A mountain region's civil protection agency needs a camera-piloted quadcopter to carry rope, medicine and radios to people cut off by floods or landslides. The pilot flies by the picture from the nose. Crews take off from flat ground in dry weather, with the load on a 20 mm webbing sling under the middle of the aircraft.

District workshops will keep the fleet flying for years from shared spares. They must be able to replace one damaged motor, its support or its speed controller alone, with hand tools and a soldering iron. Propellers and battery packs are already in stock. The agency will fit whatever plug the supplier proposes to the packs. Between missions the aircraft travels in a case, with propellers and packs removed.

| Need | Target or limit |
|---|---|
| Payload | 10 kg |
| Flight with 6 kg | at least 6 min |
| Full thrust | at least 1.5 times full take-off weight |
| Control and video range | 10 km, 915 MHz control, 5.8 GHz video |
| Packs | two 6S in series (12S, 44.4 V; 50.4 V full), 8 Ah and 1.2 kg each |
| Propellers | 15 inch, 50 g, 6 mm bore, M6 nut |
| Motor mounting | four M4 on a 30 mm circle |
| Video antenna | SMA |
| Action camera | up to 160 g, standard two-finger foot, M5 bolt |
| Pilot's camera | set by hand from 20° down to 35° up |
| Size in the case | 600 x 600 x 120 mm |
| Mass without propellers and packs | at most 2.7 kg |
| Air temperature | up to 45 °C |
| Quantity | 400 a year |

# The design

## What 15 kg asks of four rotors

Payload 10 kg, packs 2.4, propellers 0.2 and an aircraft of about 2.4 make 15 kg, or 36.8 N a rotor in hover. A 15-inch disc has 0.114 m², so the ideal power is 422 W a rotor. At a cautious 42.5% from pack to air, four rotors draw 4 x 422 / 0.425 / 44.4 = 90 A. With 6 kg the draw falls to 56 A.

On the shaft, with a propeller that turns 58% of its power into ideal thrust power, 422 W / 0.58 at 6,600 rpm is 1.05 N m. Thrust follows torque, so 2 N m gives 70 N. That is the load for each arm.

## Where the arms and boards go

| Choice | Taken | Alternative, and why it loses |
|---|---|---|
| Arm roots | Arms at 40°, their lines meeting 42.5 mm before and behind the middle, stopping short of it | Tubes run to the centre: they fill the 20 mm bay and push the boards up to where the packs lie |
| Speed controllers | Four singles in the bay, 9 mm from the power board's outlets | Under the motors: better cooled, but over 200 mm of supply lead, and more mass on the arm's end |
| Arm tube | 20 x 20 x 2 mm | 1 mm wall: about 115 Hz, almost at the 110 Hz of full-load hover |
| Frame material | Aluminium | Carbon saves about 0.3 kg, 2% of take-off mass, but won't take clinched nuts or small threads |
| Battery plug | XT90-S, 90 A, to give way to a larger one | XT60: 60 A against 90 A in hover |

The motors stand 420 mm apart across and 437 mm lengthwise. The 381 mm discs clear each other by 39 mm. Each controller tray passes 7 mm from the nearest arm root.

## Arms and their own frequency

The outer arm bolt is 168 mm from the motor. Through its hole the tube keeps about 615 mm³ of section modulus: 70 x 168 / 615 = 19 MPa. Stiffness decides instead: 3 x 69,000 x 7,872 / 168³ = 340 N/mm. With 0.38 kg at the end the arm rings at 150 Hz, while the rotors hover at 60 to 110 Hz.

Two M5 bolts, 39 mm apart, clamp each arm between 3 mm plates. An insert inside the tube keeps them from crushing it. At the motor, four M4 screws come up from one bracket underneath into the motor's base, two through sleeves inside the tube and two through spacers beside it.

## A motor that comes apart by hand

The motor is a direct-drive outrunner with a 43 x 20 mm stator, at 350 rpm a volt.

| Each rotor | Needed | Available |
|---|---|---|
| Torque, full-load hover | 1.05 N m | 1.1 N m nominal at the rated 40 A |
| Torque, full thrust | 2 N m | 2 N m nominal at 73 A (9.55 / 350 = 0.027 N m/A) |
| Controller current | 73 A | 80 A |
| Arm | 70 N | 19 MPa at the weakest section |

The 1.5 mm flux ring saturates, so I expect nearer 1.8 N m at 73 A, still to be tested. That gives 63 N a rotor. At that rate 40 A gives only 40 x 1.8 / 73 = 0.99 N m, short of full-load hover. Hover then takes 42.6 A and puts 42.6² x 0.035 = 64 W into each winding, nearly a third more with the copper at 100 °C, so the cap and base stay open to air.

Two 686 bearings are pressed into the base. The 5.99 mm shaft slides through them, held by an M3 screw underneath. Thrust loads that screw with 70 / 5.0 = 14 MPa. The tube covers that screw, so the motor comes off its arm first; then one screw frees the bell for cleaning.

## Carrying 192 A

Each drive at its peak takes about 48 A from the packs, 192 A in all. The connector board puts the packs in series. Two 8 AWG leads run to the power board, and 14 AWG pairs go on to the controllers. The flight controller allows more than 100 A for only 5 s.

The 3,040 µF of capacitors would spark at plugging in. The 5.6 ohm precharge contact in the pack's socket limits the inrush to 50.4 / 5.6 = 9 A.

I allow 15 W of heat a controller. It leaves through silicone tape into a milled tray, which is potted. Slotted solder posts stand clear of the resin. Motor leads run down the tubes, out of the propellers' way.

## Load, packs, camera and aerials

The sling comes up a slot on each side of the belly plate and out round a rail 5 mm wide and 3 thick. Each rail carries 49 N over 22 mm: 49 x 22 / 4 / 7.5 = 36 MPa, even taken as simply supported. The power board is waisted to leave the slots free. Four 20 x 260 mm straps hold the packs on the deck.

The camera turns between two printed ears, held by screw friction. Its rear corner swings at 11.8 mm, so the pivot stands 13 mm above the floor. At 12 mm the corner would clear by only 0.2 mm, and printed ears set the height to ±0.3 mm at best.

The satellite receiver sits above the camera, on a mount that also carries the action camera's fork. The control aerial is a stiff whip, because its tip lies under a propeller disc. It stays 34 mm below the propeller's seat.

## Pieces and processes

| Piece | Material | Process at this volume, and what it asks |
|---|---|---|
| Plates, motor brackets | 6061-T6, 3 and 2 mm | Laser-cut: flat, rounded corners |
| Arms | 6061-T6 tube | Sawn, drilled in a jig: all holes in one direction |
| Crush inserts | 6063-T6 | Sawn from an extrusion: constant section |
| Crush sleeves, spacers | 6061-T6 | Turned from bar |
| Feet | TPU | Injection moulded, 1,600 a year: draft, one slide |
| Motor bases, caps | 7075-T6 | Turned, then milled: true bores in one chucking |
| Flux rings | S235 | Turned from tube |
| Shafts | 420 stainless | Turned, hardened, ground |
| Controller trays | 6061-T6 | Milled: rounded pockets |
| Thermal tape, insulator | Silicone; PC V0 film | Die-cut: flat outlines |
| Four kinds of board | FR4 | Etched, drilled, assembled |
| Camera ears, GPS mount, antenna bracket | PA12 | Powder-printed: no tooling, free undercuts |
| Antenna whip | 301 spring wire | Rolled and cut |

Stators, magnets, bearings, plugs, camera, radios, straps and fasteners are bought.

## Assembly and workshop repair

Rotors, motors and arms are built aside, and controllers are soldered and potted in their trays. The belly plate takes nuts, standoffs, controllers, board stack, radios, plugs and camera. Then the arms are laid in and their leads soldered to the posts. The deck goes on next, and the straps are threaded through it last.

For repair, eight arm bolts and ten M3 screws free the deck, and the satellite receiver's lead is unplugged as it lifts. An arm then lifts out after three leads are unsoldered. A controller also needs its two supply leads and two tray screws undone, its throttle lead unplugged, and the signal lead that crosses it moved aside. At the rear the connector board, loose once the deck is off, is lifted aside first.

## Check against the brief

| Target | Verdict |
|---|---|
| Payload 10 kg | Missed: battery plugs too small, and 0.99 of 1.05 N m hover torque at 40 A. The flux ring must be thickened, or a larger motor taken; motor heat to be tested. Strength met by calculation, resonance aside: rails 36 MPa, arms 19 MPa and 3 x 19 = 57 at the bolt hole's edge, against 240 MPa yield and about 95 in fatigue |
| 6 min with 6 kg | To be tested: 8 Ah x 0.8 / 56 A = 6.9 min |
| Thrust 1.5 times weight | To be tested: 4 x 63 / 147 = 1.7 |
| 10 km radio range | To be tested |
| Packs | 12S supply met; fit of the 260 mm straps round the packs to be tested |
| Propellers, motor pattern, SMA, sling, action camera | Met: 6 mm shaft with M6 thread; four M4 on 30 mm; 1/4-36 socket; 22 mm slots for 20 mm webbing; three-finger fork with a 5.3 mm hole, its 1.6 N load on four M2 screws |
| Camera 20° down to 35° up | Met by calculation: 23° down to 40° up; the camera's rear corner clears the floor by 13 - 11.8 = 1.2 mm near 36° up, and the lens clears the satellite receiver by 44.2 - 43.4 = 0.8 mm at 40° up |
| Case 600 x 600 x 120 mm | Met: about 535 x 502 x 100 mm, lead loops included |
| Mass 2.7 kg | Met: about 2.4 kg by adding up the pieces, over my 2.1 kg budget |
| Air at 45 °C | To be tested, windings first |
| Single replacement | Met, with the deck off |
| 400 a year | Met by the processes above |

Full-load hover uses the battery plugs' whole 90 A rating, and bursts exceed it, so a plug can overheat and burn or drop the aircraft. Before release a larger pair with a precharge contact must take their place, with deck openings and connector board to suit, and carry at 45 °C the hover on packs down to 12 x 3.5 = 42 V, 90 x 44.4 / 42 = 95 A, or 100 A with 5% added for the thinner hot air, and the 192 A bursts. The flight controller's 100 A limit must rise to suit. The model still has the XT90-S plugs, with the deck openings and connector board made for them.

Full speed, 9,000 rpm, is 150 Hz, right on the arm's own frequency. The blades' passing frequency also crosses it in hover. Both stay open: the arms need stiffer tubes or damped motor mounts, then a vibration test.

Weak spots I accept:
- The arm bolts end 4 mm above the floor, so rough ground will touch them. A load has to lie beside the aircraft on a long sling.
- The motors and the upper boards are open, so this is no aircraft for rain.
- There is no main fuse, since one that opened would drop the aircraft.

design.py (build123d, millimetres) builds the pieces and their assembly, and ends with product, the parts list, where each made piece names the folder of its shop programs. Its other words: bodies: what moves as one, the first standing still; joins: how the copies of a body hold; joints: a tree, each at 0 in the pose drawn; holds_by: the pair that keeps a setting, or hand, or load; cables: drawn only; order: each copy with the way it comes from, and how far; show: about six seconds of the product at work; in_place: wound, tied or threaded where it sits; carries: the load of its use; yearly: how many are made in a year; spec: the ratings, loads, sizes and flows of such a product; drives: what moves each axis; tools: tool points with their payload; balances: it walks, flies, swims or balances; tolerances: datums, sizes and fits that matter, by piece. Part 1 of 2:

FILE: design.py
"""Long-range heavy-lift FPV quadcopter, 15-inch class, 12S, as it leaves the bench: without propellers and packs."""

import math

from build123d import *

# The nose points to -y.

# Frame
SHEET = "aluminium 6061-T6"  # plates and brackets
# An arm gives 340 N/mm at its motor and rings at 150 Hz with a propeller on; the rotors hover at 60 Hz, and at 110 Hz with the full load.
TUBING = "aluminium 6061-T6"  # arms
TUBE, TUBE_EDGE = 20, 1
TUBE_WALL = 2
FOOT_H = 16  # floor to the underside of the tubes
PLATE_T, BRACKET_T = 3, 2
Z_FLOOR, Z_ARM, Z_ROOF = FOOT_H, FOOT_H + TUBE / 2, FOOT_H + TUBE  # the bay between the plates
Z_BELLY, Z_DECK = Z_FLOOR - PLATE_T, Z_ROOF + PLATE_T
ARM_ANGLE, ARM_OFFSET = 40, 42.5  # from the cross axis; where the arms' lines meet the centre line
ARM_ROOT, ARM_BOLTS, LOBE_END, MOTOR_AT, ARM_END = 57, (67, 106), 115.5, 274, 295  # along an arm
LOBE_HALF, LOBE_ROOT = 10.4, 77
WAIST_X, WAIST_Y = 33, 13
NOSE_Y, NOSE_X, NOTCH_X, NOTCH_Y = -134.5, 19.5, 10, -103
TAIL_Y, TAIL_X = 169.5, 19
STRUT_Y = 119  # where the bottom plate's struts meet nose and tail
M2_CLEAR, M3_CLEAR, M4_CLEAR, M5_CLEAR = 2.2, 3.2, 4.3, 5.3
PRESS_NUT_HOLE = 6.4
NOSE_POST, TAIL_POST, PLUG_POST = (14.5, -129), (10, 161), (19, 105.5)
WAIST_POSTS = [(33.5, 28.5), (33.5, -61.5)]
SIDE_WINDOW = [(73.5, 90.5, 1.3), (42, 65.5, 5), (42, 43, 1.3)]  # x, y, corner radius
STRUT_WINDOW = [(70, 114.5, 1.3), (24, 110.5, 2), (37, 87, 2)]
STRAP_SLOT_X, STRAP_SLOT_Y, STRAP_SLOT_L, STRAP_SLOT_W, MIDDLE_SLOT_W = 23.5, 44, 44, 5, 10
WAIST_SLOT_X, WAIST_SLOT_L, WAIST_SLOT_W = 17.5, 27, 9
TIE_SLOT_AT, TIE_SLOT_L, TIE_SLOT_W = (7, 139.5), 19, 2.5
LOW_TIE_SLOT_AT, LOW_TIE_SLOT_L = (15.5, 140.5), 10
LOAD_SLOT_X, LOAD_SLOT_L, LOAD_SLOT_W = 26, 22, 4  # a 20 mm payload strap comes up each slot, beside the power board, and goes out round the rail at the waist's edge
VENT_D = 14  # under the video transmitter
BRACKET_TIP, BRACKET_HOLLOW, BRACKET_R = 23.5, 2.6, 3.8
SPACER_D = 6.5
CRUSH_SLEEVE_L, CRUSH_SLEEVE_HOLE = TUBE - TUBE_WALL, 6.7  # through the tube's floor to its roof, under the motor
INSERT_L, INSERT_WEB, INSERT_WALL, INSERT_PLAY = 55, 8.4, 1.2, 0.4

# Foot: x from the end of the tube, z from the tube's axis
CAP_L, CAP_TOP_L, CAP_SIDE_L, CAP_FACET_L, CAP_NOSE, CAP_EDGE = 20.5, 15.5, 17.5, 14, 9, 2.2
TOE_HEEL, TOE_TIP, TOE_W = -4.5, 4, 17
CAP_HOLE_X, CAP_HOLE_D = 9, 9.5
PLUG_L, PLUG_TIGHT, PLUG_BORE_W, PLUG_BORE_H, PLUG_BARB = 12, 0.6, 13.2, 11.2, 0.4
TOE_CORE, TOE_CORE_AT, DRAFT = (4.5, 11.5), (2.5, 3.6, -17), 0.5  # the toe is cored out from its outer face

# Motor 4320, 12 slots and 14 poles: z from the top of the tube
BOLT_CIRCLE, LUG_D, LUG_H, TONGUE_T, TONGUE_R, TONGUE_W = 30, 7, 6, 1.5, 22.5, 10
LEAD_ANGLE = 45
BEARING_BORE, BEARING_D, BEARING_W, BEARING_RACE = 6, 13, 5, 8.2  # 686ZZ, clearance C3
BEARING_Z, SEAT_TIGHT, JOURNAL_PLAY = (4, 25), 0.015, 0.01  # the outer rings are pressed in, and the shaft slides through the inner ones by hand
HUB_D, POST_D, POST_BORE, POST_H = 19, 17, 10.5, 30
POST_FLAT = 7.9  # from the axis: it keys the stator, with its tails over the tongue
STATOR_D, STACK_H, STACK_Z, SLOTS = 43, 20, 9.8, 12
YOKE_D, TOOTH_W, SHOE_R, SLOT_MOUTH, GLUE_GAP = 23, 3.6, 19.5, 2, 0.04
COIL_R, COIL_TURNS, COIL_SINK, TAIL_R = (12.3, 19.3), 5, 2.2, 14.5
POLES, AIR_GAP, MAGNET_ANGLE = 14, 0.25, 21.5
BELL_D, RING_Z = 49, (9, 33)
RING_BORE, SPIGOT_H, SPIGOT_BORE = 46, 3, 43.8
COMB_W, COMB_H = 1.5, 1.5  # teeth on the cap's spigot that space the magnets; the bonded rotor is balanced to G2.5 with putty
RIM_Z, CONE_Z, SEAT_Z, SEAT_D, RECESS_Z, STAR_POINTS = 34.8, 36.7, 37, 21, 34.2, 5
STAR_WINDOW = [(11.2, -6, 1.3), (23, 0, 1.3), (11.2, 6, 1.3)]
RIM_WINDOW, RIM_WINDOW_R = (14.8, 8.8, 1.2), 21.8  # apex, half the width, corner radius; outer radius
RECESS = [(12.6, 0, 1.1), (22, -15, 0), (28, -15, 0), (28, 15, 0), (22, 15, 0)]
DIMPLE_R, DIMPLE_SIZE, DIMPLE_CORNER, DIMPLE_DEEP = 5.5, 1.8, 0.6, 0.6
SHAFT_D, SHAFT_Z, THREAD_Z, THREAD_PITCH = 6, (3.5, 63.5), 44, 1  # propeller thread M6
COLLAR_D, SHAFT_TIGHT, SHAFT_TAP, SHAFT_TAP_DEEP, SHAFT_DRILL_DEEP = 8, 0.04, 3, 7, 9.5
CENTRE_D = 2.8
SHIM_T = 0.5  # picked in steps of 0.05 to take out the end play
LEAD_D, LEAD_PITCH, SLEEVE_R, SLEEVE_WALL = 3, 3.1, (18, 32), 0.5
LEAD_Z = TONGUE_T + SLEEVE_WALL + LEAD_PITCH / 2

# Electronics in the bay
PACK_VOLTS, PACK_OHMS, RAIL_AMPS = 44.4, 0.02, 192  # the current with all four drives at their peak
ESC_AT, ESC_W, ESC_L, POWER_PCB_T = (15.8, 64), 26, 64, 2
ESC_FEED_X, ESC_FEED_Y, PHASE_Y, THROTTLE_Y, WIRE_HOLE = 8.3, -28.7, (-19.7, -8.1, 3.5), -30.6, 3.3
TERMINAL_D, TERMINAL_H, TERMINAL_SHANK, TERMINAL_SLOT = 4.5, 5.5, 3.2, (2.3, 2)  # solder posts for 14 AWG, which stand out of the resin
CAN_D, CAN_L, CAN_PITCH, CAN_LEG, CAN_HOLE = 10, 20, 5, 0.6, 0.9  # link capacitors, lying over the controller's processor
CAN_X, CAN_HOLE_Y, CAN_BEND, CAN_LIFT = 5.1, 29.7, 2.7, 1.3
TRAY_WALL, TRAY_PLAY, TRAY_FLOOR, TRAY_H, TRAY_WELL_FLOOR, TRAY_WELL_Y, TRAY_R = 1.1, 0.2, 3.5, 8, 1.2, 8, 2.2
TRAY_SCREWS, TRAY_RELIEF, RESIN_H = (-14, -2), (6, 2), 7.7
# The fields of parts on a controller: from and to in x and in y, and their height over the board or (negative) under it
PART_FIELDS = [(-12.2, -3, -25.3, 9.2, 1.3), (3, 9.8, -25.3, 9.2, 1.3), (-10.4, 12.2, 9.7, 21.2, 1.1), (-4.2, 5.2, -31, -25.7, 1.3), (-12, 12, 9.7, 27.5, -2.1), (-2.4, 5.2, -29.4, -25.7, -1.3)]
PAD_T, PAD_Y, TAPE_HOLE = 0.5, -25.7, 5.4
POWER_BOARD = [(19.5, 12, 1.5), (32.5, 12, 2), (32.5, 22.5, 2), (27.5, 29.5, 2)]  # a quarter; its waist leaves the load slots free
POWER_OUT_Y, POWER_IN, POWER_LIFT, BATTERY_LEAD_D, BATTERY_HOLE = 26.2, (4.5, 9), 3, 5.4, 5  # 8 AWG from the packs
INSULATOR_T, INSULATOR_EDGE = 0.5, 0.5  # the joints under the power board are clipped to 1.5, and end 1 above this sheet
STACK_PITCH, STACK_POST_H = 30.5, 7  # the standard flight stack, M3
FC_SIZE, FC_T, FC_HOLE, FC_PLUG_X, GROMMET_D, GROMMET_LIP = 38, 1.6, 4, 4.2, 6, 1
VTX_PLUG_X = 4.7  # the transmitter's 12 V socket is 5-way, so the 4-way plugs of the 5 V units don't fit it
Z_ESC = Z_FLOOR + TRAY_FLOOR + PAD_T
Z_LEAD = Z_ESC + POWER_PCB_T + TERMINAL_H - TERMINAL_SLOT[1] / 2  # a lead in its solder post
Z_POWER = Z_FLOOR + POWER_LIFT
Z_GROMMET = Z_POWER + POWER_PCB_T + STACK_POST_H
Z_FC = Z_GROMMET + GROMMET_LIP
PLUG_BOARD = [(9, -19.5, 2), (23.5, -11.5, 2), (23.5, -3, 2), (17, 11.5, 2)]  # about the middle of the battery plugs
PLUG_BOARD_OUT, PLUG_POST_H, PLUG_SPACER_H = (4.2, -14.5), 15, 3
Z_PLUG_BOARD = Z_FLOOR + PLUG_POST_H
VTX_Y, VTX_SIZE, VTX_H, VTX_PITCH = 140.5, 29, 9, 20
RX_AT, RX_SIZE, TAPE_T = (-7, 111), (11, 18, 3.5), 1

# Fittings
XT90_AT, XT90_SIZE, XT90_KEY = (10.5, 113), (10, 20.8, 21), 3
XT90_PITCH, XT90_PIN, XT90_TAIL, XT90_HOLE = 10.9, 4.5, 6, 6.2
POST_OUTSIDE, COLLAR_BORE, COLLAR_OUTSIDE = 6, 6.3, 9  # standoffs, and the printed collars on them
CAMERA_Y, CAMERA_Z, CAMERA_TILT, CAMERA_RANGE = -119, 29, 25, (-23, 40)
CAMERA_W, CAMERA_FRONT, CAMERA_BACK, LENS_D, LENS_REACH = 19, 4, 7, 14, 14.5  # micro camera, M2 side screws
EAR_T, EAR_W, GUARD_REACH, GUARD_TIP = 2.5, 9, 7.5, 3.5
GPS_Y, GPS_Z, GPS_TILT, PATCH, PATCH_T, GPS_SIZE, GPS_T = -113.7, 49, 12, 18, 4, 20, 3
MOUNT_W, MOUNT_T, MOUNT_BACK, MOUNT_FRONT, CASE_W, ARCH_H, BROW = 28, 2.5, -78.5, -126.5, 24, 5.5, 1.4
FORK_Y, FORK_Z, FORK_D, FINGER_T, FINGER_PITCH = -92, 7.6, 15, 3, 6.3  # action camera fork, M5 bolt
MOUNT_SCREWS, MOUNT_SINK = [(11, -82), (11, -96)], 4.5  # ISO 10642 M2, flush, so that the head and nut of the M5 bolt pass over them
MOUNT_HOLE = 2.4  # ISO 273 medium
SMA_Y, SMA_Z, SMA_TILT, SMA_D, SMA_L, SMA_HOLE, SMA_AF, PANEL_T = 172, 31.5, 45, 6.35, 11, 6.5, 8, 2.5  # SMA, 1/4-36
CHEEK_X, CHANNEL_X = 7.5, SMA_AF / 2 + 0.15  # the channel holds the socket by the flats of its hexagon
AERIAL_ROOT, AERIAL_SWEEP, AERIAL_HOLE = (-2.7, 167.5, 25.5), 35, 1.2  # the whip points off the tail's axis; its inner end and its seat in the bracket's cheek
AERIAL_D, AERIAL_SHANK, AERIAL_R, AERIAL_BOW, AERIAL_TIP = 1, 10, 200, 20, 2

# Battery straps, 20 x 260: the middle's y, the buckle's two bars, the loop from the first bar to the second, and the tail
STRAP_W, STRAP_T, TAB_T, BUCKLE_WIRE, BUCKLE_SPAN = 20, 1.3, 2.2, 1.6, 8
TAB_R, HEM_W, HEM_T = 8.5, 2, 1.4  # the round end of the pull tab, and its stitched-down hem
STRAPS = {
    "front right": (-36, (-58, 41.5), 150, [(-50, 48), (-41, 52), (-32, 49.5), (-25.5, 43)], [(-6.5, 42.5), (-20, 53), (-33, 61), (-43, 61), (-54, 53.5)], [(-58, 54.5), (-45, 64.5), (-34, 65.5), (-20, 57.5), (-5, 48.5)]),
    "front left": (-46, (54, 43), 30, [(47, 51), (38, 53), (29, 48), (25, 43)], [(6.5, 42), (20, 50), (37, 58.5), (46, 59), (54, 53.5)], [(58.5, 55), (51.5, 62), (43, 64.5), (33, 61.5)]),
    "rear right": (54, (6, 55), 55, [(1, 50), (-1.5, 44)], [(-27, 41.5), (-43, 46), (-50, 55), (-49, 66), (-43, 73), (-33, 76), (-20, 72), (-5, 65)], [(-4, 69), (-19, 75.7), (-33, 79.7), (-45, 76), (-52.5, 67), (-54, 58)]),
    "rear left": (34, (-6, 58.5), 12, [(-6.5, 52), (-1, 44)], [(25, 44), (32, 56), (38, 66), (35, 70), (20, 65.5)], [(19, 69), (31, 73), (41, 75)]),
}

# The arms in the order of the motors: rear right, front right, rear left, front left; each (side in x, end in y)
ARMS = [(-1, 1), (-1, -1), (1, 1), (1, -1)]
BELL_TURNS = (216, 177, 211, 190)
# How each motor's loop of leads lies: along the arm, across it and height; direction; the way in which the three lie side by side
REAR_LOOP = [((301, 31.5, 38.5), (0.35, 0.85, -0.45), (1, 0.35, 0.2)), ((305, 36, 31), (0.4, -0.05, -0.9), (0.95, 0.3, 0.25)), ((308.5, 30.5, 23.5), (0.15, -0.9, -0.4), (0.85, 0.4, 0.35))]
RIGHT_LOOP = [((300, 30.5, 40), (0.1, 0.95, -0.25), (0.95, -0.05, 0.25)), ((303, 38.5, 31.5), (0.35, 0.05, -0.95), (0.8, -0.35, 0.35)), ((305, 31.5, 20.5), (-0.05, -0.95, -0.3), (0.5, -0.25, 0.8))]
LEFT_LOOP = [((302, 37, 40), (0.25, 0.9, -0.3), (0.9, -0.1, 0.5)), ((312.5, 45.5, 28.5), (0.55, -0.2, -0.8), (0.55, -0.55, 0.65)), ((315, 37, 18.5), (-0.25, -0.85, -0.4), (0.45, -0.45, 0.75))]
LOOPS = dict(zip(ARMS, (REAR_LOOP, RIGHT_LOOP, REAR_LOOP, LEFT_LOOP)))
LOW = (Align.CENTER, Align.CENTER, Align.MIN)
HIGH = (Align.CENTER, Align.CENTER, Align.MAX)


def on_arm(along, across=0, sx=1, sy=1):
    """A point of the plan, given along an arm and across it toward the aircraft's flank."""
    a = math.radians(ARM_ANGLE)
    return sx * (along * math.cos(a) + across * math.sin(a)), sy * (ARM_OFFSET + along * math.sin(a) - across * math.cos(a))


def both_sides(*points):
    return [(sx * x, y) for x, y in points for sx in (-1, 1)]


def four_corners(x, y):
    return both_sides((x, -y), (x, y))


def rounded_polygon(corners):
    """A face through corners (x, y, radius)."""
    with BuildSketch(mode=Mode.PRIVATE) as shape:
        with BuildLine():
            Polyline(*[c[:2] for c in corners], close=True)
        make_face()
        for x, y, radius in corners:
            if radius:
                fillet(shape.vertices().sort_by_distance((x, y, 0))[0], radius)
    face = shape.face()
    return face if face.normal_at().Z > 0 else -face


def mirrored(half):
    return half + [(-x, y, r) for x, y, r in reversed(half)]


def in_quarters(corners):
    return [rounded_polygon([(sx * x, sy * y, r) for x, y, r in corners]) for sx, sy in ARMS]


BOLT_PLACES = [on_arm(s, 0, sx, sy) for sx, sy in ARMS for s in ARM_BOLTS]
POST_PLACES = both_sides(NOSE_POST, *WAIST_POSTS, TAIL_POST)
STACK_PLACES = four_corners(STACK_PITCH / 2, STACK_PITCH / 2)
TRAY_PLACES = [(sx * ESC_AT[0], sy * (ESC_AT[1] + y)) for sx, sy in ARMS for y in TRAY_SCREWS]
VTX_PLACES = [(x, VTX_Y + y) for x, y in four_corners(VTX_PITCH / 2, VTX_PITCH / 2)]
LUG_PLACES = [(BOLT_CIRCLE / 2, 0), (0, BOLT_CIRCLE / 2), (-BOLT_CIRCLE / 2, 0), (0, -BOLT_CIRCLE / 2)]


def flank(lobe_radius):
    """The outline that both plates share, from the front lobe through the waist to the rear lobe."""
    return [(*on_arm(LOBE_END, -LOBE_HALF, 1, -1), lobe_radius), (*on_arm(LOBE_END, LOBE_HALF, 1, -1), 2), (WAIST_X, -WAIST_Y, 20),
            (WAIST_X, WAIST_Y, 20), (*on_arm(LOBE_END, LOBE_HALF), 2), (*on_arm(LOBE_END, -LOBE_HALF), lobe_radius)]


def make_top_plate():
    nose = [(NOTCH_X, NOTCH_Y, 2), (NOTCH_X, NOSE_Y, 4.5), (NOSE_X, NOSE_Y, 4.5), (NOSE_X, -98, 9), (*on_arm(LOBE_ROOT, -LOBE_HALF, 1, -1), 10)]
    tail = [(*on_arm(LOBE_ROOT + 2, -LOBE_HALF), 14), (36, 102.5, 16), (TAIL_X, 123, 14), (TAIL_X, 162, 6), (12.5, TAIL_Y, 3), (6.5, TAIL_Y, 1), (4.5, 165, 2)]
    outline, windows = rounded_polygon(mirrored(nose + flank(7) + tail)), in_quarters(SIDE_WINDOW)
    with BuildPart() as plate:
        with BuildSketch():
            add(outline)
            add(windows, mode=Mode.SUBTRACT)
            with Locations(*four_corners(STRAP_SLOT_X, STRAP_SLOT_Y)):
                SlotOverall(STRAP_SLOT_L, STRAP_SLOT_W, rotation=90, mode=Mode.SUBTRACT)
            with Locations((0, -STRAP_SLOT_Y), (0, STRAP_SLOT_Y)):
                RectangleRounded(MIDDLE_SLOT_W, STRAP_SLOT_L, 3, mode=Mode.SUBTRACT)
            with Locations(*both_sides((WAIST_SLOT_X, 0))):
                SlotOverall(WAIST_SLOT_L, WAIST_SLOT_W, rotation=90, mode=Mode.SUBTRACT)
            with Locations(*both_sides(TIE_SLOT_AT)):
                SlotOverall(TIE_SLOT_L, TIE_SLOT_W, rotation=90, mode=Mode.SUBTRACT)
            with Locations(*both_sides(XT90_AT)):
                RectangleRounded(XT90_SIZE[0] + 0.7, XT90_SIZE[1] + 0.8, 1.2, mode=Mode.SUBTRACT)
        extrude(amount=PLATE_T)
        for d, places in ((M5_CLEAR, BOLT_PLACES), (M3_CLEAR, POST_PLACES + both_sides(PLUG_POST)), (2, both_sides(*MOUNT_SCREWS))):  # the last are M2
            with Locations(*places):
                Hole(d / 2)
    return plate.part


def make_bottom_plate():
    nose = [(7, NOSE_POST[1], 2), (10.5, NOSE_Y, 3), (NOSE_X, NOSE_Y, 4.5), (NOSE_X, -STRUT_Y, 2)]
    tail = [(NOSE_X, STRUT_Y, 3), (NOSE_X, 162, 6), (13, TAIL_Y, 3)]
    outline = rounded_polygon(mirrored(nose + flank(3) + tail))
    windows = in_quarters(SIDE_WINDOW) + in_quarters(STRUT_WINDOW)
    with BuildPart() as plate:
        with BuildSketch():
            add(outline)
            add(windows, mode=Mode.SUBTRACT)
            with Locations(*both_sides((LOAD_SLOT_X, 0))):
                RectangleRounded(LOAD_SLOT_W, LOAD_SLOT_L, 1, mode=Mode.SUBTRACT)
            with Locations(*both_sides(LOW_TIE_SLOT_AT)):
                SlotOverall(LOW_TIE_SLOT_L, TIE_SLOT_W, rotation=90, mode=Mode.SUBTRACT)
            with Locations((0, VTX_Y)):
                Circle(VENT_D / 2, mode=Mode.SUBTRACT)
        extrude(amount=PLATE_T)
        for d, places in ((PRESS_NUT_HOLE, BOLT_PLACES), (M3_CLEAR, POST_PLACES + both_sides(PLUG_POST) + STACK_PLACES + TRAY_PLACES), (M2_CLEAR, VTX_PLACES)):
            with Locations(*places):
                Hole(d / 2)
    return plate.part


MOTOR_HOLES = [MOTOR_AT - ARM_ROOT + way * BOLT_CIRCLE / 2 for way in (-1, 1)]
ARM_HOLES = [(s - ARM_ROOT, M5_CLEAR) for s in ARM_BOLTS] + [(x, M4_CLEAR) for x in MOTOR_HOLES]


def make_arm():
    with BuildPart() as arm:
        with BuildSketch(Plane.YZ):
            RectangleRounded(TUBE, TUBE, TUBE_EDGE)
            Rectangle(TUBE - 2 * TUBE_WALL, TUBE - 2 * TUBE_WALL, mode=Mode.SUBTRACT)
        extrude(amount=ARM_END - ARM_ROOT)
        for x, d in ARM_HOLES:
            with Locations((x, 0, 0)):
                Hole(d / 2, TUBE)
        with Locations(*[(x, 0, 0) for x in MOTOR_HOLES]):
            Cylinder(CRUSH_SLEEVE_HOLE / 2, TUBE / 2, align=HIGH, mode=Mode.SUBTRACT)
    return arm.part


def insert_section():
    """An I with a hollow web for the bolts; its two channels pass the motor leads."""
    size, web = (TUBE - 2 * TUBE_WALL - INSERT_PLAY) / 2, INSERT_WEB / 2
    channel = size - INSERT_WALL
    outline = rounded_polygon(mirrored([(size, -size, 0.5), (size, -channel, 0.5), (web, -channel, 1), (web, channel, 1), (size, channel, 0.5), (size, size, 0.5)]))
    with BuildSketch(mode=Mode.PRIVATE) as section:
        add(outline)
        RectangleRounded(INSERT_WEB - 2 * INSERT_WALL, 2 * channel, 1, mode=Mode.SUBTRACT)
    return section.face()


def make_crush_insert():
    """Keeps the arm bolts from crushing the tube, and the motor leads off their threads."""
    section = insert_section()
    with BuildPart() as insert:
        with BuildSketch(Plane.YZ):
            add(section)
        extrude(amount=INSERT_L)
        with Locations(*[(s - ARM_ROOT, 0, 0) for s in ARM_BOLTS]):
            Hole(M5_CLEAR / 2, TUBE)
    return insert.part


def make_motor_bracket():
    tips = [Vector(x, y).normalized() * BRACKET_TIP for x, y in LUG_PLACES]
    with BuildPart() as bracket:
        with BuildSketch() as plan:
            with BuildLine():
                for a, b in zip(tips, tips[1:] + tips[:1]):
                    SagittaArc(a, b, BRACKET_HOLLOW)
            make_face()
            fillet(plan.vertices(), BRACKET_R)
        extrude(amount=BRACKET_T)
        with Locations(*LUG_PLACES):
            Hole(M4_CLEAR / 2)
    return bracket.part


def make_sleeve(outside, bore, length, edge=0.0):
    """A plain round part on z = 0: spacer, standoff, washer or bearing ring."""
    with BuildPart() as sleeve:
        Cylinder(outside / 2, length, align=LOW)
        if edge:
            chamfer(sleeve.edges().filter_by(GeomType.CIRCLE), edge)
        Hole(bore / 2)
    return sleeve.part


def make_clamp_spacer():
    return make_sleeve(SPACER_D, M4_CLEAR, TUBE, 0.2)


def make_crush_sleeve():
    """Takes a motor screw's pull across the hollow of the tube, and keeps the motor leads off its thread."""
    return make_sleeve(SPACER_D, M4_CLEAR, CRUSH_SLEEVE_L, 0.2)


def make_foot():
    half, nose, ground = TUBE / 2, CAP_NOSE / 2, -Z_ARM
    plug, sleeve, throat = TUBE - 2 * TUBE_WALL + PLUG_TIGHT, MOTOR_AT + BOLT_CIRCLE / 2 - ARM_END, SPACER_D / 2 - PLUG_BARB
    with BuildPart() as foot:
        with BuildSketch(Plane.XZ):
            Polygon((0, half), (0, -half), (TOE_HEEL, ground), (TOE_TIP, ground), (CAP_TOP_L, -half), (CAP_L, -nose), (CAP_L, nose), (CAP_TOP_L, half), align=None)
        extrude(amount=half, both=True)
        with BuildSketch(Plane.YZ.offset(TOE_HEEL)):
            Polygon(*[c[:2] for c in mirrored([(TOE_W / 2, ground, 0), (half, -half, 0), (half, half - CAP_EDGE, 0), (half - CAP_EDGE, half, 0)])], align=None)
        extrude(amount=CAP_L - TOE_HEEL, taper=DRAFT, mode=Mode.INTERSECT)
        with BuildSketch():
            Polygon((-CAP_L, -half), (CAP_SIDE_L, -half), (CAP_L, -nose), (CAP_L, nose), (CAP_SIDE_L, half), (-CAP_L, half), align=None)
        extrude(amount=Z_ARM, both=True, mode=Mode.INTERSECT)
        for side in (-1, 1):  # the facets at the upper corners of the nose
            split(bisect_by=Plane((CAP_FACET_L, side * half, half - CAP_EDGE), z_dir=(1.3, side, 0.9)), keep=Keep.BOTTOM)
        with BuildSketch(Plane.YZ):
            RectangleRounded(plug, plug, 1)
        extrude(amount=-PLUG_L)
        chamfer(foot.faces().sort_by(Axis.X)[0].edges(), 0.6)
        with BuildSketch(Plane.YZ.offset(-PLUG_L)):
            RectangleRounded(PLUG_BORE_W, PLUG_BORE_H, 1)
        extrude(amount=PLUG_L + CAP_HOLE_X, taper=DRAFT, mode=Mode.SUBTRACT)
        with BuildSketch(Plane.XZ):
            with Locations((CAP_HOLE_X, 0)):
                Circle(CAP_HOLE_D / 2)
        extrude(amount=half, both=True, mode=Mode.SUBTRACT)
        with BuildSketch():  # the plug's keyhole clips onto the outer crush sleeve
            with Locations((sleeve, 0)):
                Circle(CRUSH_SLEEVE_HOLE / 2)
            Polygon((sleeve, -throat), (sleeve, throat), (sleeve - 2.5, throat), (-PLUG_L, throat + 1), (-PLUG_L, -throat - 1), (sleeve - 2.5, -throat), align=None)
        extrude(amount=half - 1, both=True, mode=Mode.SUBTRACT)
        with BuildSketch(Plane.YZ.offset(TOE_CORE_AT[0])):
            with Locations(*both_sides(TOE_CORE_AT[1:])):
                RectangleRounded(*TOE_CORE, 1.2)
        extrude(amount=CAP_L, taper=-DRAFT, mode=Mode.SUBTRACT)
    return foot.part


def lug_cross():
    """The plan of the motor base's four lugs."""
    with BuildSketch(mode=Mode.PRIVATE) as plan:
        Rectangle(BOLT_CIRCLE, BOLT_CIRCLE)
        with Locations(*four_corners(BOLT_CIRCLE / 2, BOLT_CIRCLE / 2)):
            Circle((BOLT_CIRCLE - LUG_D) / 2, mode=Mode.SUBTRACT)
        with Locations(*LUG_PLACES):
            Circle(LUG_D / 2)
    return plan.face()


def lug_floor():
    """The lugs with the tongue that carries the leads."""
    lug, cross = BOLT_CIRCLE / 2 * math.sqrt(0.5), lug_cross()
    tongue = rounded_polygon([(lug, -lug - LUG_D / 2, 0), (TONGUE_R, -TONGUE_W / 2, 2), (TONGUE_R, TONGUE_W / 2, 2), (lug, lug + LUG_D / 2, 0), (lug - 2, 0, 0)])
    with BuildSketch(mode=Mode.PRIVATE) as plan:
        add(cross)
        add(tongue, rotation=LEAD_ANGLE)
    return plan.face()


def make_motor_base():
    cross, floor = lug_cross(), lug_floor()
    low, high = BEARING_Z[0] + BEARING_W, BEARING_Z[1]
    with BuildPart() as base:
        extrude(cross, LUG_H, dir=(0, 0, 1))
        extrude(floor, TONGUE_T, dir=(0, 0, 1))
        Cylinder(HUB_D / 2, STACK_Z, align=LOW)
        Cylinder(POST_D / 2, POST_H, align=LOW)
        chamfer(base.faces().sort_by(Axis.Z)[-1].edges(), 0.4)
        with Locations(Rot(0, 0, LEAD_ANGLE) * Pos(POST_FLAT, 0, STACK_Z)):
            Box(POST_D, POST_D, POST_H, align=(Align.MIN, Align.CENTER, Align.MIN), mode=Mode.SUBTRACT)
        with BuildSketch(Plane.XZ):
            seat, bore = (BEARING_D - SEAT_TIGHT) / 2, POST_BORE / 2
            Polygon((0, 0), (seat + 0.3, 0), (seat, 0.3), (seat, low), (bore, low), (bore, high), (seat, high), (seat, POST_H - 0.3), (seat + 0.3, POST_H), (0, POST_H), align=None)
        revolve(axis=Axis.Z, mode=Mode.SUBTRACT)
        with Locations(*LUG_PLACES):
            Hole(4 / 2)  # M4
    return base.part


def make_stator():
    with BuildPart() as stator:
        with BuildSketch():
            Circle(STATOR_D / 2)
            RegularPolygon(SHOE_R, SLOTS, major_radius=False, rotation=180 / SLOTS, mode=Mode.SUBTRACT)
            with PolarLocations(SHOE_R + 1, SLOTS, 180 / SLOTS):
                Rectangle(4, SLOT_MOUTH, mode=Mode.SUBTRACT)
            with PolarLocations(SHOE_R / 2 + 0.5, SLOTS):
                Rectangle(SHOE_R, TOOTH_W)
            Circle(YOKE_D / 2)
            Circle((POST_D + GLUE_GAP) / 2, mode=Mode.SUBTRACT)
            with Locations((POST_FLAT + GLUE_GAP, 0)):
                Rectangle(1, POST_D / 2, align=(Align.MIN, Align.CENTER))
        extrude(amount=STACK_H)
    return stator.part


def make_winding():
    """Twelve coils, their connecting ring and the three tails, about the underside of the stator."""
    pitch = (COIL_R[1] - COIL_R[0]) / COIL_TURNS
    with BuildPart() as coil:
        for k in range(COIL_TURNS):
            r = COIL_R[0] + k * pitch
            width = 2 * r * math.tan(math.pi / SLOTS) - 0.3
            with BuildSketch(Plane.YZ.offset(r)):
                with Locations((0, STACK_H / 2)):
                    SlotCenterToCenter(STACK_H - 2 * COIL_SINK, width, rotation=90)
            extrude(amount=pitch)
        Box(STATOR_D, TOOTH_W, STACK_H, align=LOW, mode=Mode.SUBTRACT)
    with BuildPart() as winding:
        with PolarLocations(0, SLOTS):
            add(coil.part)
        with BuildSketch(Plane.XY.offset(-0.3)):
            Circle(TAIL_R + 0.4)
            Circle(TAIL_R - 0.4, mode=Mode.SUBTRACT)
        extrude(amount=-1.4)
        with Locations(*[(TAIL_R, k * LEAD_PITCH, -0.6) for k in (-1, 0, 1)]):
            Cylinder(1.1, STACK_Z - TONGUE_T - 1.4, align=HIGH)
    return winding.part


def make_lead_sleeve():
    with BuildPart() as sleeve:
        with BuildSketch(Plane.YZ.offset(SLEEVE_R[0])):
            RectangleRounded(3 * LEAD_PITCH + 2 * SLEEVE_WALL, LEAD_PITCH + 2 * SLEEVE_WALL, 1.8)
            RectangleRounded(3 * LEAD_PITCH, LEAD_PITCH, 1.3, mode=Mode.SUBTRACT)
        extrude(amount=SLEEVE_R[1] - SLEEVE_R[0])
    return sleeve.part


def cap_pockets():
    """One fifth of the cap's star: the window in a point, and the window, recess and grip dimple between two points."""
    apex, half, corner = RIM_WINDOW
    end = math.sqrt(RIM_WINDOW_R**2 - half**2)
    with BuildSketch(mode=Mode.PRIVATE) as window:
        with BuildLine():
            Polyline((end, half), (apex, 0), (end, -half))
            ThreePointArc((end, -half), (RIM_WINDOW_R, 0), (end, half))
        make_face()
        fillet(window.vertices(), corner)
    with BuildSketch(mode=Mode.PRIVATE) as dimple:
        with Locations((DIMPLE_R, 0)):
            RegularPolygon(DIMPLE_SIZE, 3)
        fillet(dimple.vertices(), DIMPLE_CORNER)
    between = [shape.rotate(Axis.Z, 180 / STAR_POINTS) for shape in (window.face(), rounded_polygon(RECESS), dimple.face())]
    return rounded_polygon(STAR_WINDOW), *between


def make_motor_cap():
    star, window, recess, dimple = cap_pockets()
    under, spigot, bore = RING_Z[1], (RING_BORE - GLUE_GAP) / 2, SHAFT_D / 2
    lip = under - SPIGOT_H - COMB_H
    with BuildPart() as cap:
        with BuildSketch(Plane.XZ):
            Polygon((bore, under), (SPIGOT_BORE / 2, under), (SPIGOT_BORE / 2, lip), (spigot - 0.3, lip), (spigot, lip + 0.3), (spigot, under), (BELL_D / 2 - 0.2, under), (BELL_D / 2, under + 0.2),
                    (BELL_D / 2, RIM_Z), (SEAT_D / 2 + 0.3, CONE_Z), (SEAT_D / 2, SEAT_Z), (bore, SEAT_Z), align=None)
        revolve(axis=Axis.Z)
        with BuildSketch(Plane.XY.offset(lip)):  # a pocket for the end of each magnet
            Circle(BELL_D / 2)
            with PolarLocations(spigot, POLES):
                Rectangle(RING_BORE - SPIGOT_BORE + 1, COMB_W, mode=Mode.SUBTRACT)
        extrude(amount=COMB_H, mode=Mode.SUBTRACT)
        for shape, floor in ((star, under), (window, under), (recess, RECESS_Z), (dimple, SEAT_Z - DIMPLE_DEEP)):
            with BuildSketch(Plane.XY.offset(floor)):
                with PolarLocations(0, STAR_POINTS):
                    add(shape)
            extrude(amount=SEAT_Z - floor, dir=(0, 0, 1), mode=Mode.SUBTRACT)
    return cap.part


def make_flux_ring():
    with BuildPart() as ring:
        Cylinder(BELL_D / 2, RING_Z[1] - RING_Z[0], align=LOW)
        Hole(RING_BORE / 2)
        chamfer(ring.edges().filter_by(GeomType.CIRCLE), 0.2)
    return ring.part


def make_magnet():
    inside = STATOR_D / 2 + AIR_GAP
    with BuildPart() as magnet:
        with BuildSketch(Plane.XZ):
            with Locations((inside, 0)):
                Rectangle((RING_BORE - GLUE_GAP) / 2 - inside, STACK_H, align=Align.MIN)
        revolve(axis=Axis.Z, revolution_arc=MAGNET_ANGLE)
    return magnet.part


def make_motor_shaft():
    (end, tip), r, collar = SHAFT_Z, SHAFT_D / 2, COLLAR_D / 2
    journal, seat = (BEARING_BORE - JOURNAL_PLAY) / 2, (SHAFT_D + SHAFT_TIGHT) / 2
    with BuildPart() as shaft:
        with BuildSketch(Plane.XZ):
            Polygon((0, end), (journal - 0.3, end), (journal, end + 0.3), (journal, POST_H), (collar, POST_H), (collar, RING_Z[1]), (seat, RING_Z[1]), (seat, SEAT_Z), (r, SEAT_Z + 0.5),
                    (r, tip - 0.7), (r - 0.7, tip), (CENTRE_D / 2, tip), (0, tip - CENTRE_D / 2 / math.tan(math.radians(30))), align=None)
        revolve(axis=Axis.Z)
        with Locations((0, 0, end)):
            Cylinder(SHAFT_TAP / 2, SHAFT_TAP_DEEP, align=LOW, mode=Mode.SUBTRACT)
            Cylinder((SHAFT_TAP - 0.5) / 2, SHAFT_DRILL_DEEP, align=LOW, mode=Mode.SUBTRACT)
    return shaft.part


def tray_room(top):
    """The pocket of a controller's tray up to this height, with a well at each end for the parts and joints under the board."""
    wide, long = ESC_W + 2 * TRAY_PLAY, ESC_L + 2 * TRAY_PLAY
    with BuildPart(mode=Mode.PRIVATE) as room:
        with BuildSketch(Plane.XY.offset(TRAY_FLOOR)):
            RectangleRounded(wide, long, TRAY_R)
        extrude(amount=top - TRAY_FLOOR)
        with BuildSketch(Plane.XY.offset(TRAY_WELL_FLOOR)):
            for start, end in TRAY_WELLS:
                with Locations((0, (start + end) / 2)):
                    RectangleRounded(wide, end - start, TRAY_R)
        extrude(amount=TRAY_FLOOR - TRAY_WELL_FLOOR)
    return room.part


def make_esc_tray():
    """Heat spreader and potting tray of a speed controller. Its rim is closed all round, 2 above the board, and the tape shuts its tapped holes."""
    room, rim = tray_room(TRAY_H), 2 * (TRAY_PLAY + TRAY_WALL)
    with BuildPart() as tray:
        with BuildSketch():
            RectangleRounded(ESC_W + rim, ESC_L + rim, TRAY_R + TRAY_WALL)
        extrude(amount=TRAY_H)
        add(room, mode=Mode.SUBTRACT)
        with Locations(*[(x, y, TRAY_FLOOR) for x, y in ESC_PHASES]):  # room under the joints of the phase posts
            Hole(TRAY_RELIEF[0] / 2, TRAY_RELIEF[1])
        with Locations(*[(0, y) for y in TRAY_SCREWS]):
            Hole(3 / 2)  # M3
    return tray.part


def make_thermal_tape():
    """Under the transistors, punched for the joints of the three phase posts."""
    with BuildPart() as tape:
        with BuildSketch():
            with Locations((0, (PAD_Y + TRAY_WELL_Y) / 2)):
                RectangleRounded(ESC_W, TRAY_WELL_Y - PAD_Y, TRAY_R)
            with Locations(*ESC_PHASES):
                Circle(TAPE_HOLE / 2, mode=Mode.SUBTRACT)
        extrude(amount=PAD_T)
    return tape.part


def make_solder_post():
    """From its shoulder; the lead lies in its slot, along x."""
    with BuildPart() as post:
        Cylinder(TERMINAL_D / 2, TERMINAL_H, align=LOW)
        Cylinder(TERMINAL_SHANK / 2, POWER_PCB_T + PAD_T, align=HIGH)
        chamfer(post.faces().sort_by(Axis.Z)[0].edges(), 0.3)
        with Locations((0, 0, TERMINAL_H)):
            Box(TERMINAL_D, *TERMINAL_SLOT, align=HIGH, mode=Mode.SUBTRACT)
    return post.part


def make_link_capacitor():
    """From the middle of its two holes on the board's face; the legs are bent down, and the can lies along -y."""
    high, bend = CAN_LIFT + CAN_D / 2, 1.5
    with BuildPart() as can:
        with Locations(Location((0, -CAN_BEND, high), (90, 0, 0))):
            Cylinder(CAN_D / 2, CAN_L, align=LOW)
        fillet(can.edges().filter_by(GeomType.CIRCLE), 0.6)
        for x in (-CAN_PITCH / 2, CAN_PITCH / 2):
            with BuildLine() as leg:
                FilletPolyline((x, 0, -POWER_PCB_T - 1), (x, 0, high), (x, -CAN_BEND - 1, high), radius=bend)
            with BuildSketch(Plane((x, 0, -POWER_PCB_T - 1))):
                Circle(CAN_LEG / 2)
            sweep(path=leg.wire())
    return can.part

def make_potting():
    """The resin as it sets in the tray: over the board's parts, down its edges and in the wells. It beds the capacitors, and leaves the posts' slots free."""
    room, can, board = tray_room(RESIN_H), make_link_capacitor(), TRAY_FLOOR + PAD_T
    with BuildPart() as resin:
        add(room)
        with BuildSketch(Plane.XY.offset(board)):
            RectangleRounded(ESC_W, ESC_L, TRAY_R)
        extrude(amount=POWER_PCB_T, mode=Mode.SUBTRACT)
        with BuildSketch(Plane.XY.offset(TRAY_FLOOR)):
            with Locations((0, (PAD_Y + TRAY_WELL_Y) / 2)):
                RectangleRounded(ESC_W, TRAY_WELL_Y - PAD_Y, TRAY_R)
        extrude(amount=PAD_T, mode=Mode.SUBTRACT)
        for x0, x1, y0, y1, high in PART_FIELDS:
            with Locations(((x0 + x1) / 2, (y0 + y1) / 2, board + POWER_PCB_T * (high > 0) + high / 2)):
                Box(x1 - x0, y1 - y0, abs(high), mode=Mode.SUBTRACT)
        with Locations(*ESC_WIRES):
            Hole(TERMINAL_D / 2)
        with Locations(*[(x, y, board + POWER_PCB_T) for x, y in CAN_PLACES]):
            add(can, mode=Mode.SUBTRACT)
    return resin.part


def make_slab(wide, long, thick, radius, holes=()):
    """A flat part on z = 0 with rounded corners; holes: (diameter, places)."""
    with BuildPart() as slab:
        with BuildSketch():
            RectangleRounded(wide, long, radius)
        extrude(amount=thick)
        for d, places in holes:
            with Locations(*places):
                Hole(d / 2)
    return slab.part


ESC_FEEDS = both_sides((ESC_FEED_X, ESC_FEED_Y))  # plus, minus
ESC_PHASES = [(0, y) for y in PHASE_Y]
ESC_WIRES = ESC_FEEDS + ESC_PHASES
TRAY_WELLS = [(-ESC_L / 2 - TRAY_PLAY, PAD_Y), (TRAY_WELL_Y, ESC_L / 2 + TRAY_PLAY)]
CAN_PLACES = both_sides((CAN_X, CAN_HOLE_Y))
CAN_LEGS = [(x + side * CAN_PITCH / 2, y) for x, y in CAN_PLACES for side in (-1, 1)]
POWER_OUTS = [(sx * ESC_AT[0] + sy * x, sy * POWER_OUT_Y) for sx, sy in ARMS for x, _ in ESC_FEEDS]
XT90_PINS = [(x, way * XT90_PITCH / 2) for x, _ in both_sides(XT90_AT) for way in (-1, 1)]
PLUG_BOARD_POSTS = both_sides((PLUG_POST[0], PLUG_POST[1] - XT90_AT[1]))


def make_speed_controller():
    return make_slab(ESC_W, ESC_L, POWER_PCB_T, TRAY_R, [(WIRE_HOLE, ESC_WIRES), (CAN_HOLE, CAN_LEGS)])


def power_outline():
    return rounded_polygon(mirrored([(x, -y, r) for x, y, r in reversed(POWER_BOARD)] + POWER_BOARD))


def make_power_board():
    outline = power_outline()
    with BuildPart() as board:
        extrude(outline, POWER_PCB_T)
        for d, places in ((M3_CLEAR, STACK_PLACES), (WIRE_HOLE, POWER_OUTS), (BATTERY_HOLE, both_sides(POWER_IN))):
            with Locations(*places):
                Hole(d / 2)
    return board.part


def make_insulator():
    """Self-adhesive film on the bottom plate, under the whole power board; the stack's spacers pass through it."""
    outline = power_outline()
    with BuildPart() as sheet:
        with BuildSketch():
            add(outline)
            offset(amount=INSULATOR_EDGE)
            with Locations(*STACK_PLACES):
                Circle(POST_OUTSIDE / 2 + 0.25, mode=Mode.SUBTRACT)
        extrude(amount=INSULATOR_T)
    return sheet.part


def make_flight_controller():
    return make_slab(FC_SIZE, FC_SIZE, FC_T, 3.5, [(FC_HOLE, STACK_PLACES)])


def make_connector_board():
    outline = rounded_polygon(mirrored(PLUG_BOARD))
    with BuildPart() as board:
        extrude(outline, POWER_PCB_T)
        for d, places in ((XT90_HOLE, XT90_PINS), (M3_CLEAR, PLUG_BOARD_POSTS), (BATTERY_HOLE, both_sides(PLUG_BOARD_OUT))):
            with Locations(*places):
                Hole(d / 2)
    return board.part


def make_grommet():
    with BuildPart() as grommet:
        Cylinder(FC_HOLE / 2, FC_T + 2 * GROMMET_LIP, align=LOW)
        with Locations((0, 0, 0), (0, 0, FC_T + GROMMET_LIP)):
            Cylinder(GROMMET_D / 2, GROMMET_LIP, align=LOW)
        Hole(3 / 2)
    return grommet.part


def make_xt90():
    """The shroud; its keyed end, at -y, is the minus pole."""
    x, y, high = XT90_SIZE[0] / 2, XT90_SIZE[1] / 2, XT90_SIZE[2]
    outline = rounded_polygon(mirrored([(x - XT90_KEY, -y, 0.5), (x, XT90_KEY - y, 0.5), (x, y, 0.6)]))
    with BuildPart() as shroud:
        extrude(outline, high)
        with BuildSketch(Plane.XY.offset(high)):
            add(outline)
            offset(amount=-0.7)
        extrude(amount=-high / 2, mode=Mode.SUBTRACT)
        with GridLocations(0, XT90_PITCH, 1, 2):
            Hole(XT90_TAIL / 2)
    return shroud.part


def make_xt90_pin():
    with BuildPart() as pin:
        with Locations((0, 0, -POWER_PCB_T - 1.5)):
            Cylinder(XT90_TAIL / 2, POWER_PCB_T + 1.5 + XT90_SIZE[2] / 2, align=LOW)
        Cylinder(XT90_PIN / 2, XT90_SIZE[2] - 0.7, align=LOW)
        fillet(pin.faces().sort_by(Axis.Z)[-1].edges(), 1)
    return pin.part


def make_camera():
    """About its pivot, looking along -y."""
    with BuildPart() as camera:
        with BuildSketch(Plane.XZ.offset(-CAMERA_BACK)):
            RectangleRounded(CAMERA_W, CAMERA_W, 2)
        extrude(amount=CAMERA_BACK + CAMERA_FRONT)
        with BuildSketch(Plane.XZ):
            Circle(LENS_D / 2 - 1)
        extrude(amount=LENS_REACH)
        with BuildSketch(Plane.XZ.offset(LENS_REACH)):
            Circle(LENS_D / 2)
        extrude(amount=-5)
        chamfer(camera.faces().sort_by(Axis.Y)[0].edges(), 0.5)
        with BuildSketch(Plane.XZ.offset(LENS_REACH)):
            Circle(LENS_D / 2 - 1.5)
        extrude(amount=-1.5, mode=Mode.SUBTRACT)
        with Locations((0, CAMERA_BACK + 1.5, 2)):  # the socket of its lead
            Box(8, 3, 7)
        with Locations(*[Location((side * CAMERA_W / 2, 0, 0), (0, side * 90, 0)) for side in (-1, 1)]):
            Cylinder(2 / 2, 4.5, align=HIGH, mode=Mode.SUBTRACT)  # M2
    return camera.part


def make_lens():
    r = LENS_D / 2 - 1.5
    with BuildPart() as lens:
        with BuildSketch():
            with BuildLine():
                Polyline((0, -LENS_REACH - 0.3), (0, 1.5 - LENS_REACH), (r, 1.5 - LENS_REACH), (r, 0.8 - LENS_REACH))
                TangentArc((0, -LENS_REACH - 0.3), (r, 0.8 - LENS_REACH), tangent=(1, 0))
            make_face()
        revolve(axis=Axis.Y)
    return lens.part


def make_left_camera_ear():
    """About its standoff, at the height of the camera's pivot."""
    reach, inside = CAMERA_Y - NOSE_POST[1], CAMERA_W / 2 - NOSE_POST[0]
    with BuildPart() as ear:
        with Locations((0, 0, Z_FLOOR - CAMERA_Z)):
            Cylinder(COLLAR_OUTSIDE / 2, TUBE, align=LOW)
        Hole(COLLAR_BORE / 2)
        chamfer(ear.edges().filter_by(GeomType.CIRCLE), 0.3)
        with BuildSketch(Plane.XY.offset(Z_FLOOR - CAMERA_Z + 0.3)):  # the guard beside the lens, leaning forward toward the deck
            Rectangle(COLLAR_BORE, COLLAR_OUTSIDE / 3, align=(Align.CENTER, Align.MAX))
        with BuildSketch(Plane.XY.offset(Z_ROOF - CAMERA_Z - 0.3)):
            Polygon((COLLAR_OUTSIDE / 2 - 0.3, 0), (0.3 - COLLAR_OUTSIDE / 2, 0), (-GUARD_TIP / 2, -GUARD_REACH), (GUARD_TIP / 2, -GUARD_REACH), align=None)
        loft()
        with BuildSketch(Plane.YZ.offset(inside)):
            Rectangle(reach + 1, EAR_W, align=(Align.MIN, Align.CENTER))
            with Locations((reach + 1, 0)):
                Circle(EAR_W / 2)
            with Locations((reach, 0)):
                Circle(M2_CLEAR / 2, mode=Mode.SUBTRACT)
        extrude(amount=EAR_T)
        Hole(COLLAR_BORE / 2)
    return ear.part


def make_right_camera_ear():
    return mirror(make_left_camera_ear(), Plane.YZ)


GPS_PLANE = Plane(Location((0, GPS_Y - FORK_Y, GPS_Z - Z_DECK), (-GPS_TILT, 0, 0)))  # the patch's face, from the foot of the fork


def make_gps_mount():
    back, front, notch = MOUNT_BACK - FORK_Y, MOUNT_FRONT - FORK_Y, NOTCH_Y - FORK_Y
    with BuildPart() as mount:
        with BuildSketch(GPS_PLANE.offset(-0.3)):
            RectangleRounded(CASE_W, CASE_W, 2)
        extrude(amount=-20)
        chamfer(mount.faces().sort_by(Axis(GPS_PLANE.origin, GPS_PLANE.z_dir))[-1].edges(), 0.8)
        split(bisect_by=Plane.XY, keep=Keep.TOP)
        split(bisect_by=Plane.XZ.offset(-front), keep=Keep.BOTTOM)
        with BuildSketch():
            with Locations((0, (back + notch - 2) / 2)):
                RectangleRounded(MOUNT_W, back - notch + 2, 3)
            with Locations((0, (front + 2 + notch) / 2 + 1)):
                RectangleRounded(MOUNT_W - 1, notch - front, 2.5)
        extrude(amount=MOUNT_T)
        with BuildSketch(Plane.XY.offset(MOUNT_T)):
            with Locations((0, 1)):
                RectangleRounded(2 * FINGER_PITCH + FINGER_T + 0.8, FORK_D + 4, 1)
        extrude(amount=-1, mode=Mode.SUBTRACT)
        with BuildSketch(*[Plane.YZ.offset(k * FINGER_PITCH - FINGER_T / 2) for k in (-1, 0, 1)]):
            Rectangle(FORK_D, FORK_Z, align=(Align.CENTER, Align.MIN))
            with Locations((0, FORK_Z)):
                Circle(FORK_D / 2)
                Circle(M5_CLEAR / 2, mode=Mode.SUBTRACT)
        extrude(amount=FINGER_T)
        with Locations(*both_sides((FINGER_PITCH / 2, 0))):
            Box(FINGER_PITCH - FINGER_T, FORK_D, MOUNT_T, align=LOW, mode=Mode.SUBTRACT)
        with BuildSketch(GPS_PLANE):
            Rectangle(PATCH + 0.4, PATCH + 0.4)
        extrude(amount=-PATCH_T, mode=Mode.SUBTRACT)
        with BuildSketch(GPS_PLANE.offset(-PATCH_T)):
            Rectangle(GPS_SIZE + 0.4, GPS_SIZE + 0.4)
        extrude(amount=-20, mode=Mode.SUBTRACT)
        with BuildSketch(Plane.XZ.offset(-front)):  # the arch over the camera, and its brow
            RectangleRounded(2 * (NOTCH_X + BROW), 2 * (ARCH_H + BROW), 3 + BROW)
            split(bisect_by=Plane.XZ, keep=Keep.BOTTOM)
        extrude(amount=BROW)
        with BuildSketch(Plane.XZ.offset(BROW - front)):
            RectangleRounded(2 * NOTCH_X, 2 * ARCH_H, 3)
        extrude(amount=-6 - BROW, mode=Mode.SUBTRACT)
        with Locations(*[(x, y - FORK_Y, MOUNT_T) for x, y in both_sides(*MOUNT_SCREWS)]):
            CounterSinkHole(MOUNT_HOLE / 2, MOUNT_SINK / 2, MOUNT_T, 90)
    return mount.part


def make_gps_patch():
    with BuildPart() as patch:
        with BuildSketch():
            RectangleRounded(PATCH, PATCH, 1)
        extrude(amount=-PATCH_T)
        with Locations((1.2, 0)):  # the feed pin
            Cone(1.6, 0.9, 0.6, align=LOW)
    return patch.part


SMA_PLANE = Plane(Location((0, SMA_Y - TAIL_POST[1], SMA_Z - Z_FLOOR), (-SMA_TILT, 0, 0)))  # the panel's face, from the foot of the tail standoffs
AERIAL = Location(AERIAL_ROOT, (0, 0, 90 + AERIAL_SWEEP)) * Rot(90, 0, 0)  # the whip's shank lies level, and its bow rises


def make_antenna_bracket():
    y, z, slope = SMA_PLANE.origin.Y, SMA_PLANE.origin.Z, math.tan(math.radians(SMA_TILT))
    with BuildPart() as bracket:
        with BuildSketch(Plane.YZ):
            Polygon((0, 0), (4, 0), (y + 4.5, z - 8), (y + 4.5, z - 4.5 * slope), (y - (TUBE - z) / slope, TUBE), (0, TUBE), align=None)
        extrude(amount=CHEEK_X, both=True)
        with BuildSketch(SMA_PLANE.offset(-PANEL_T)):
            Rectangle(2 * CHANNEL_X, 2 * TUBE)
        extrude(amount=-TUBE, mode=Mode.SUBTRACT)
        with Locations(*both_sides((TAIL_POST[0], 0))):
            Cylinder(COLLAR_OUTSIDE / 2, TUBE, align=LOW)
            Hole(COLLAR_BORE / 2)
        with Locations(SMA_PLANE):
            Hole(SMA_HOLE / 2, PANEL_T + 0.5)
        with Locations(Pos(0, -TAIL_POST[1], -Z_FLOOR) * AERIAL * Rot(0, 90, 0)):
            Cylinder(AERIAL_HOLE / 2, AERIAL_SHANK, align=LOW, mode=Mode.SUBTRACT)
    return bracket.part


def make_antenna_whip():
    """The control receiver's quarter wave for 915 MHz, in spring wire; from its inner end, along x."""
    with BuildPart() as whip:
        with BuildLine() as wire:
            shank = Line((0, 0), (AERIAL_SHANK, 0))
            bow = JernArc(shank @ 1, shank % 1, AERIAL_R, AERIAL_BOW)
            PolarLine(bow @ 1, AERIAL_TIP, AERIAL_BOW)
        with BuildSketch(Plane.YZ):
            Circle(AERIAL_D / 2)
        sweep(path=wire.wire())
        chamfer(whip.faces().filter_by(GeomType.PLANE).edges(), 0.2)
    return whip.part


def make_sma_socket():
    """From its shoulder."""
    with BuildPart() as socket:
        Cylinder(SMA_D / 2, SMA_L, align=LOW)
        chamfer(socket.faces().sort_by(Axis.Z)[-1].edges(), 0.5)
        with BuildSketch():
            RegularPolygon(SMA_AF / 2, 6, major_radius=False, rotation=30)
        extrude(amount=-2)
        Cylinder(1.6, 7, align=HIGH)
        with Locations((0, 0, SMA_L)):
            CounterBoreHole(0.65, 2.3, 2, 5)
    return socket.part


def make_video_transmitter():
    with BuildPart() as transmitter:
        with BuildSketch():
            RectangleRounded(VTX_SIZE, VTX_SIZE, 2)
        extrude(amount=VTX_H)
        with Locations((0, 0, VTX_H)):
            with GridLocations(3.4, 0, 7, 1):
                Box(2, VTX_SIZE, 2.5, align=HIGH, mode=Mode.SUBTRACT)
        with GridLocations(VTX_PITCH, VTX_PITCH, 2, 2):
            Cylinder(2 / 2, 4.5, align=LOW, mode=Mode.SUBTRACT)  # M2
    return transmitter.part


def buckle_bars(name):
    _, first, angle, *_ = STRAPS[name]
    return Vector(first), Vector(first) + Vector(BUCKLE_SPAN, 0).rotate(Axis.Z, angle)


def ribbon(points, thick, tangents=None):
    """The edge of a length of webbing through these points."""
    with BuildLine(mode=Mode.PRIVATE) as line:
        Spline(*points, tangents=tangents)
    middle = line.edge()
    sides = [[middle @ (k / 24) + (middle % (k / 24)).rotate(Axis.Z, 90) * way * thick / 2 for k in range(25)] for way in (-1, 1)]
    with BuildSketch(mode=Mode.PRIVATE) as band:
        with BuildLine():
            Spline(*sides[0])
            Spline(*sides[1])
            Line(sides[0][0], sides[1][0])
            Line(sides[0][-1], sides[1][-1])
        make_face()
    face = band.face()
    return face if face.normal_at().Z > 0 else -face


def pull_tab(points, thick, inset):
    """One layer of a strap's tail, this far inside its edges and its round end."""
    edge, (x0, z0), (x1, z1) = ribbon(points, thick), *points[-2:]
    tip = Location(Plane((x1, 0, z1), x_dir=(x1 - x0, 0, z1 - z0), z_dir=(z0 - z1, 0, x1 - x0))) * Pos(-inset, 0, 0)
    with BuildPart(mode=Mode.PRIVATE) as corners:
        with Locations(tip):
            Box(2 * TAB_R, STRAP_W + 2, 3 * TAB_T)
        with BuildSketch(Plane(tip)):
            RectangleRounded(40, STRAP_W + 0.2 - 2 * inset, TAB_R - inset, align=(Align.MAX, Align.CENTER))
        extrude(amount=2 * TAB_T, both=True, mode=Mode.SUBTRACT)
    with BuildPart(mode=Mode.PRIVATE) as tab:
        with BuildSketch(Plane.XZ):
            add(edge)
        extrude(amount=STRAP_W / 2 - inset, both=True)
        add(corners.part, mode=Mode.SUBTRACT)
    return tab.part


def make_strap(name):
    """An empty strap as it lies: from the buckle down one slot, under the deck, up the other, through the buckle and back."""
    _, _, _, down, up, tail = STRAPS[name]
    first, second = buckle_bars(name)
    side = math.copysign(1, down[-1][0] + up[0][0])
    slots = [side * (STRAP_SLOT_X - (STRAP_SLOT_W - STRAP_T) / 2 if abs(p[0]) > STRAP_SLOT_X / 2 else (MIDDLE_SLOT_W - STRAP_T) / 2) for p in (down[-1], up[0])]
    eye = BUCKLE_WIRE / 2 + STRAP_T
    across = (second - Vector(up[-1])).normalized().rotate(Axis.Z, 90) * (eye - STRAP_T / 2 - 0.1)
    across *= math.copysign(1, across.dot(Vector(tail[0]) - Vector(up[-1])))
    runs = [ribbon([first, *down, (slots[0], Z_DECK - 1)], STRAP_T), ribbon([(slots[1], Z_DECK - 1), *up, second - across], STRAP_T)]
    tabs = [pull_tab([second + across * 0.8, *tail], thick, inset) for thick, inset in ((HEM_T, 0), (TAB_T, HEM_W))]
    with BuildPart() as strap:
        with BuildSketch(Plane.XZ):
            with Locations((sum(slots) / 2, Z_ROOF - STRAP_T)):
                RectangleRounded(abs(slots[0] - slots[1]) + STRAP_T, 3 * PLATE_T, 2, align=(Align.CENTER, Align.MIN))
            with Locations((sum(slots) / 2, Z_ROOF)):
                RectangleRounded(abs(slots[0] - slots[1]) - STRAP_T, 4 * PLATE_T, 0.7, align=(Align.CENTER, Align.MIN), mode=Mode.SUBTRACT)
            with Locations((0, Z_DECK - 0.4)):
                Rectangle(100, 20, align=(Align.CENTER, Align.MIN), mode=Mode.SUBTRACT)
            add(runs)
            with Locations(first, second):
                Circle(eye)
                Circle(BUCKLE_WIRE / 2, mode=Mode.SUBTRACT)
        extrude(amount=STRAP_W / 2, both=True)
        add(tabs)
    return strap.part


def make_buckle():
    with BuildPart() as buckle:
        with BuildSketch(Plane.XY):
            with Locations((BUCKLE_SPAN / 2, 0)):
                RectangleRounded(BUCKLE_SPAN + BUCKLE_WIRE, STRAP_W + 4 + BUCKLE_WIRE, 2 + BUCKLE_WIRE / 2)
                RectangleRounded(BUCKLE_SPAN - BUCKLE_WIRE, STRAP_W + 4 - BUCKLE_WIRE, 2 - BUCKLE_WIRE / 2, mode=Mode.SUBTRACT)
        extrude(amount=BUCKLE_WIRE / 2, both=True)
        fillet(buckle.edges().filter_by(Plane.XY), BUCKLE_WIRE / 2 - 0.02)
    return buckle.part


# Head diameter, head height and key of the screws, by standard and thread
HEADS = {("ISO7380", 3): (5.7, 1.65, 2), ("ISO7380", 4): (7.6, 2.2, 2.5), ("ISO7380", 5): (9.5, 2.75, 3), ("ISO4762", 2): (3.8, 2, 1.5)}


def make_screw(standard, d, length):
    head, high, key = HEADS[standard, d]
    with BuildPart() as screw:
        with BuildSketch(Plane.XZ):
            with BuildLine():
                Polyline((0.2 * head, high), (0, high), (0, -length), (0.38 * d, -length), (d / 2, 0.12 * d - length), (d / 2, 0), (head / 2, 0), (head / 2, 0.15 * high))
                if standard == "ISO7380":
                    RadiusArc((0.2 * head, high), (head / 2, 0.15 * high), 0.55 * head)
                else:
                    Polyline((head / 2, 0.15 * high), (head / 2, 0.9 * high), (0.46 * head, high), (0.2 * head, high))
            make_face()
        revolve(axis=Axis.Z)
        with BuildSketch(Plane.XY.offset(high)):
            RegularPolygon(key / 2, 6, major_radius=False)
        extrude(amount=-0.55 * high, mode=Mode.SUBTRACT)
    return screw.part


def make_countersunk_screw(d, length, head, key):
    """ISO 10642, from the top of its head."""
    with BuildPart() as screw:
        with BuildSketch(Plane.XZ):
            Polygon((0, 0), (0, -length), (0.4 * d, -length), (d / 2, 0.1 * d - length), (d / 2, (d - head) / 2), (head / 2, 0), align=None)
        revolve(axis=Axis.Z)
        with BuildSketch():
            RegularPolygon(key / 2, 6, major_radius=False)
        extrude(amount=-0.4 * d, mode=Mode.SUBTRACT)
    return screw.part


def make_nut(d, flats, high):
    with BuildPart() as nut:
        with BuildSketch():
            RegularPolygon(flats / 2, 6, major_radius=False)
            Circle(d / 2, mode=Mode.SUBTRACT)
        extrude(amount=high)
    return nut.part
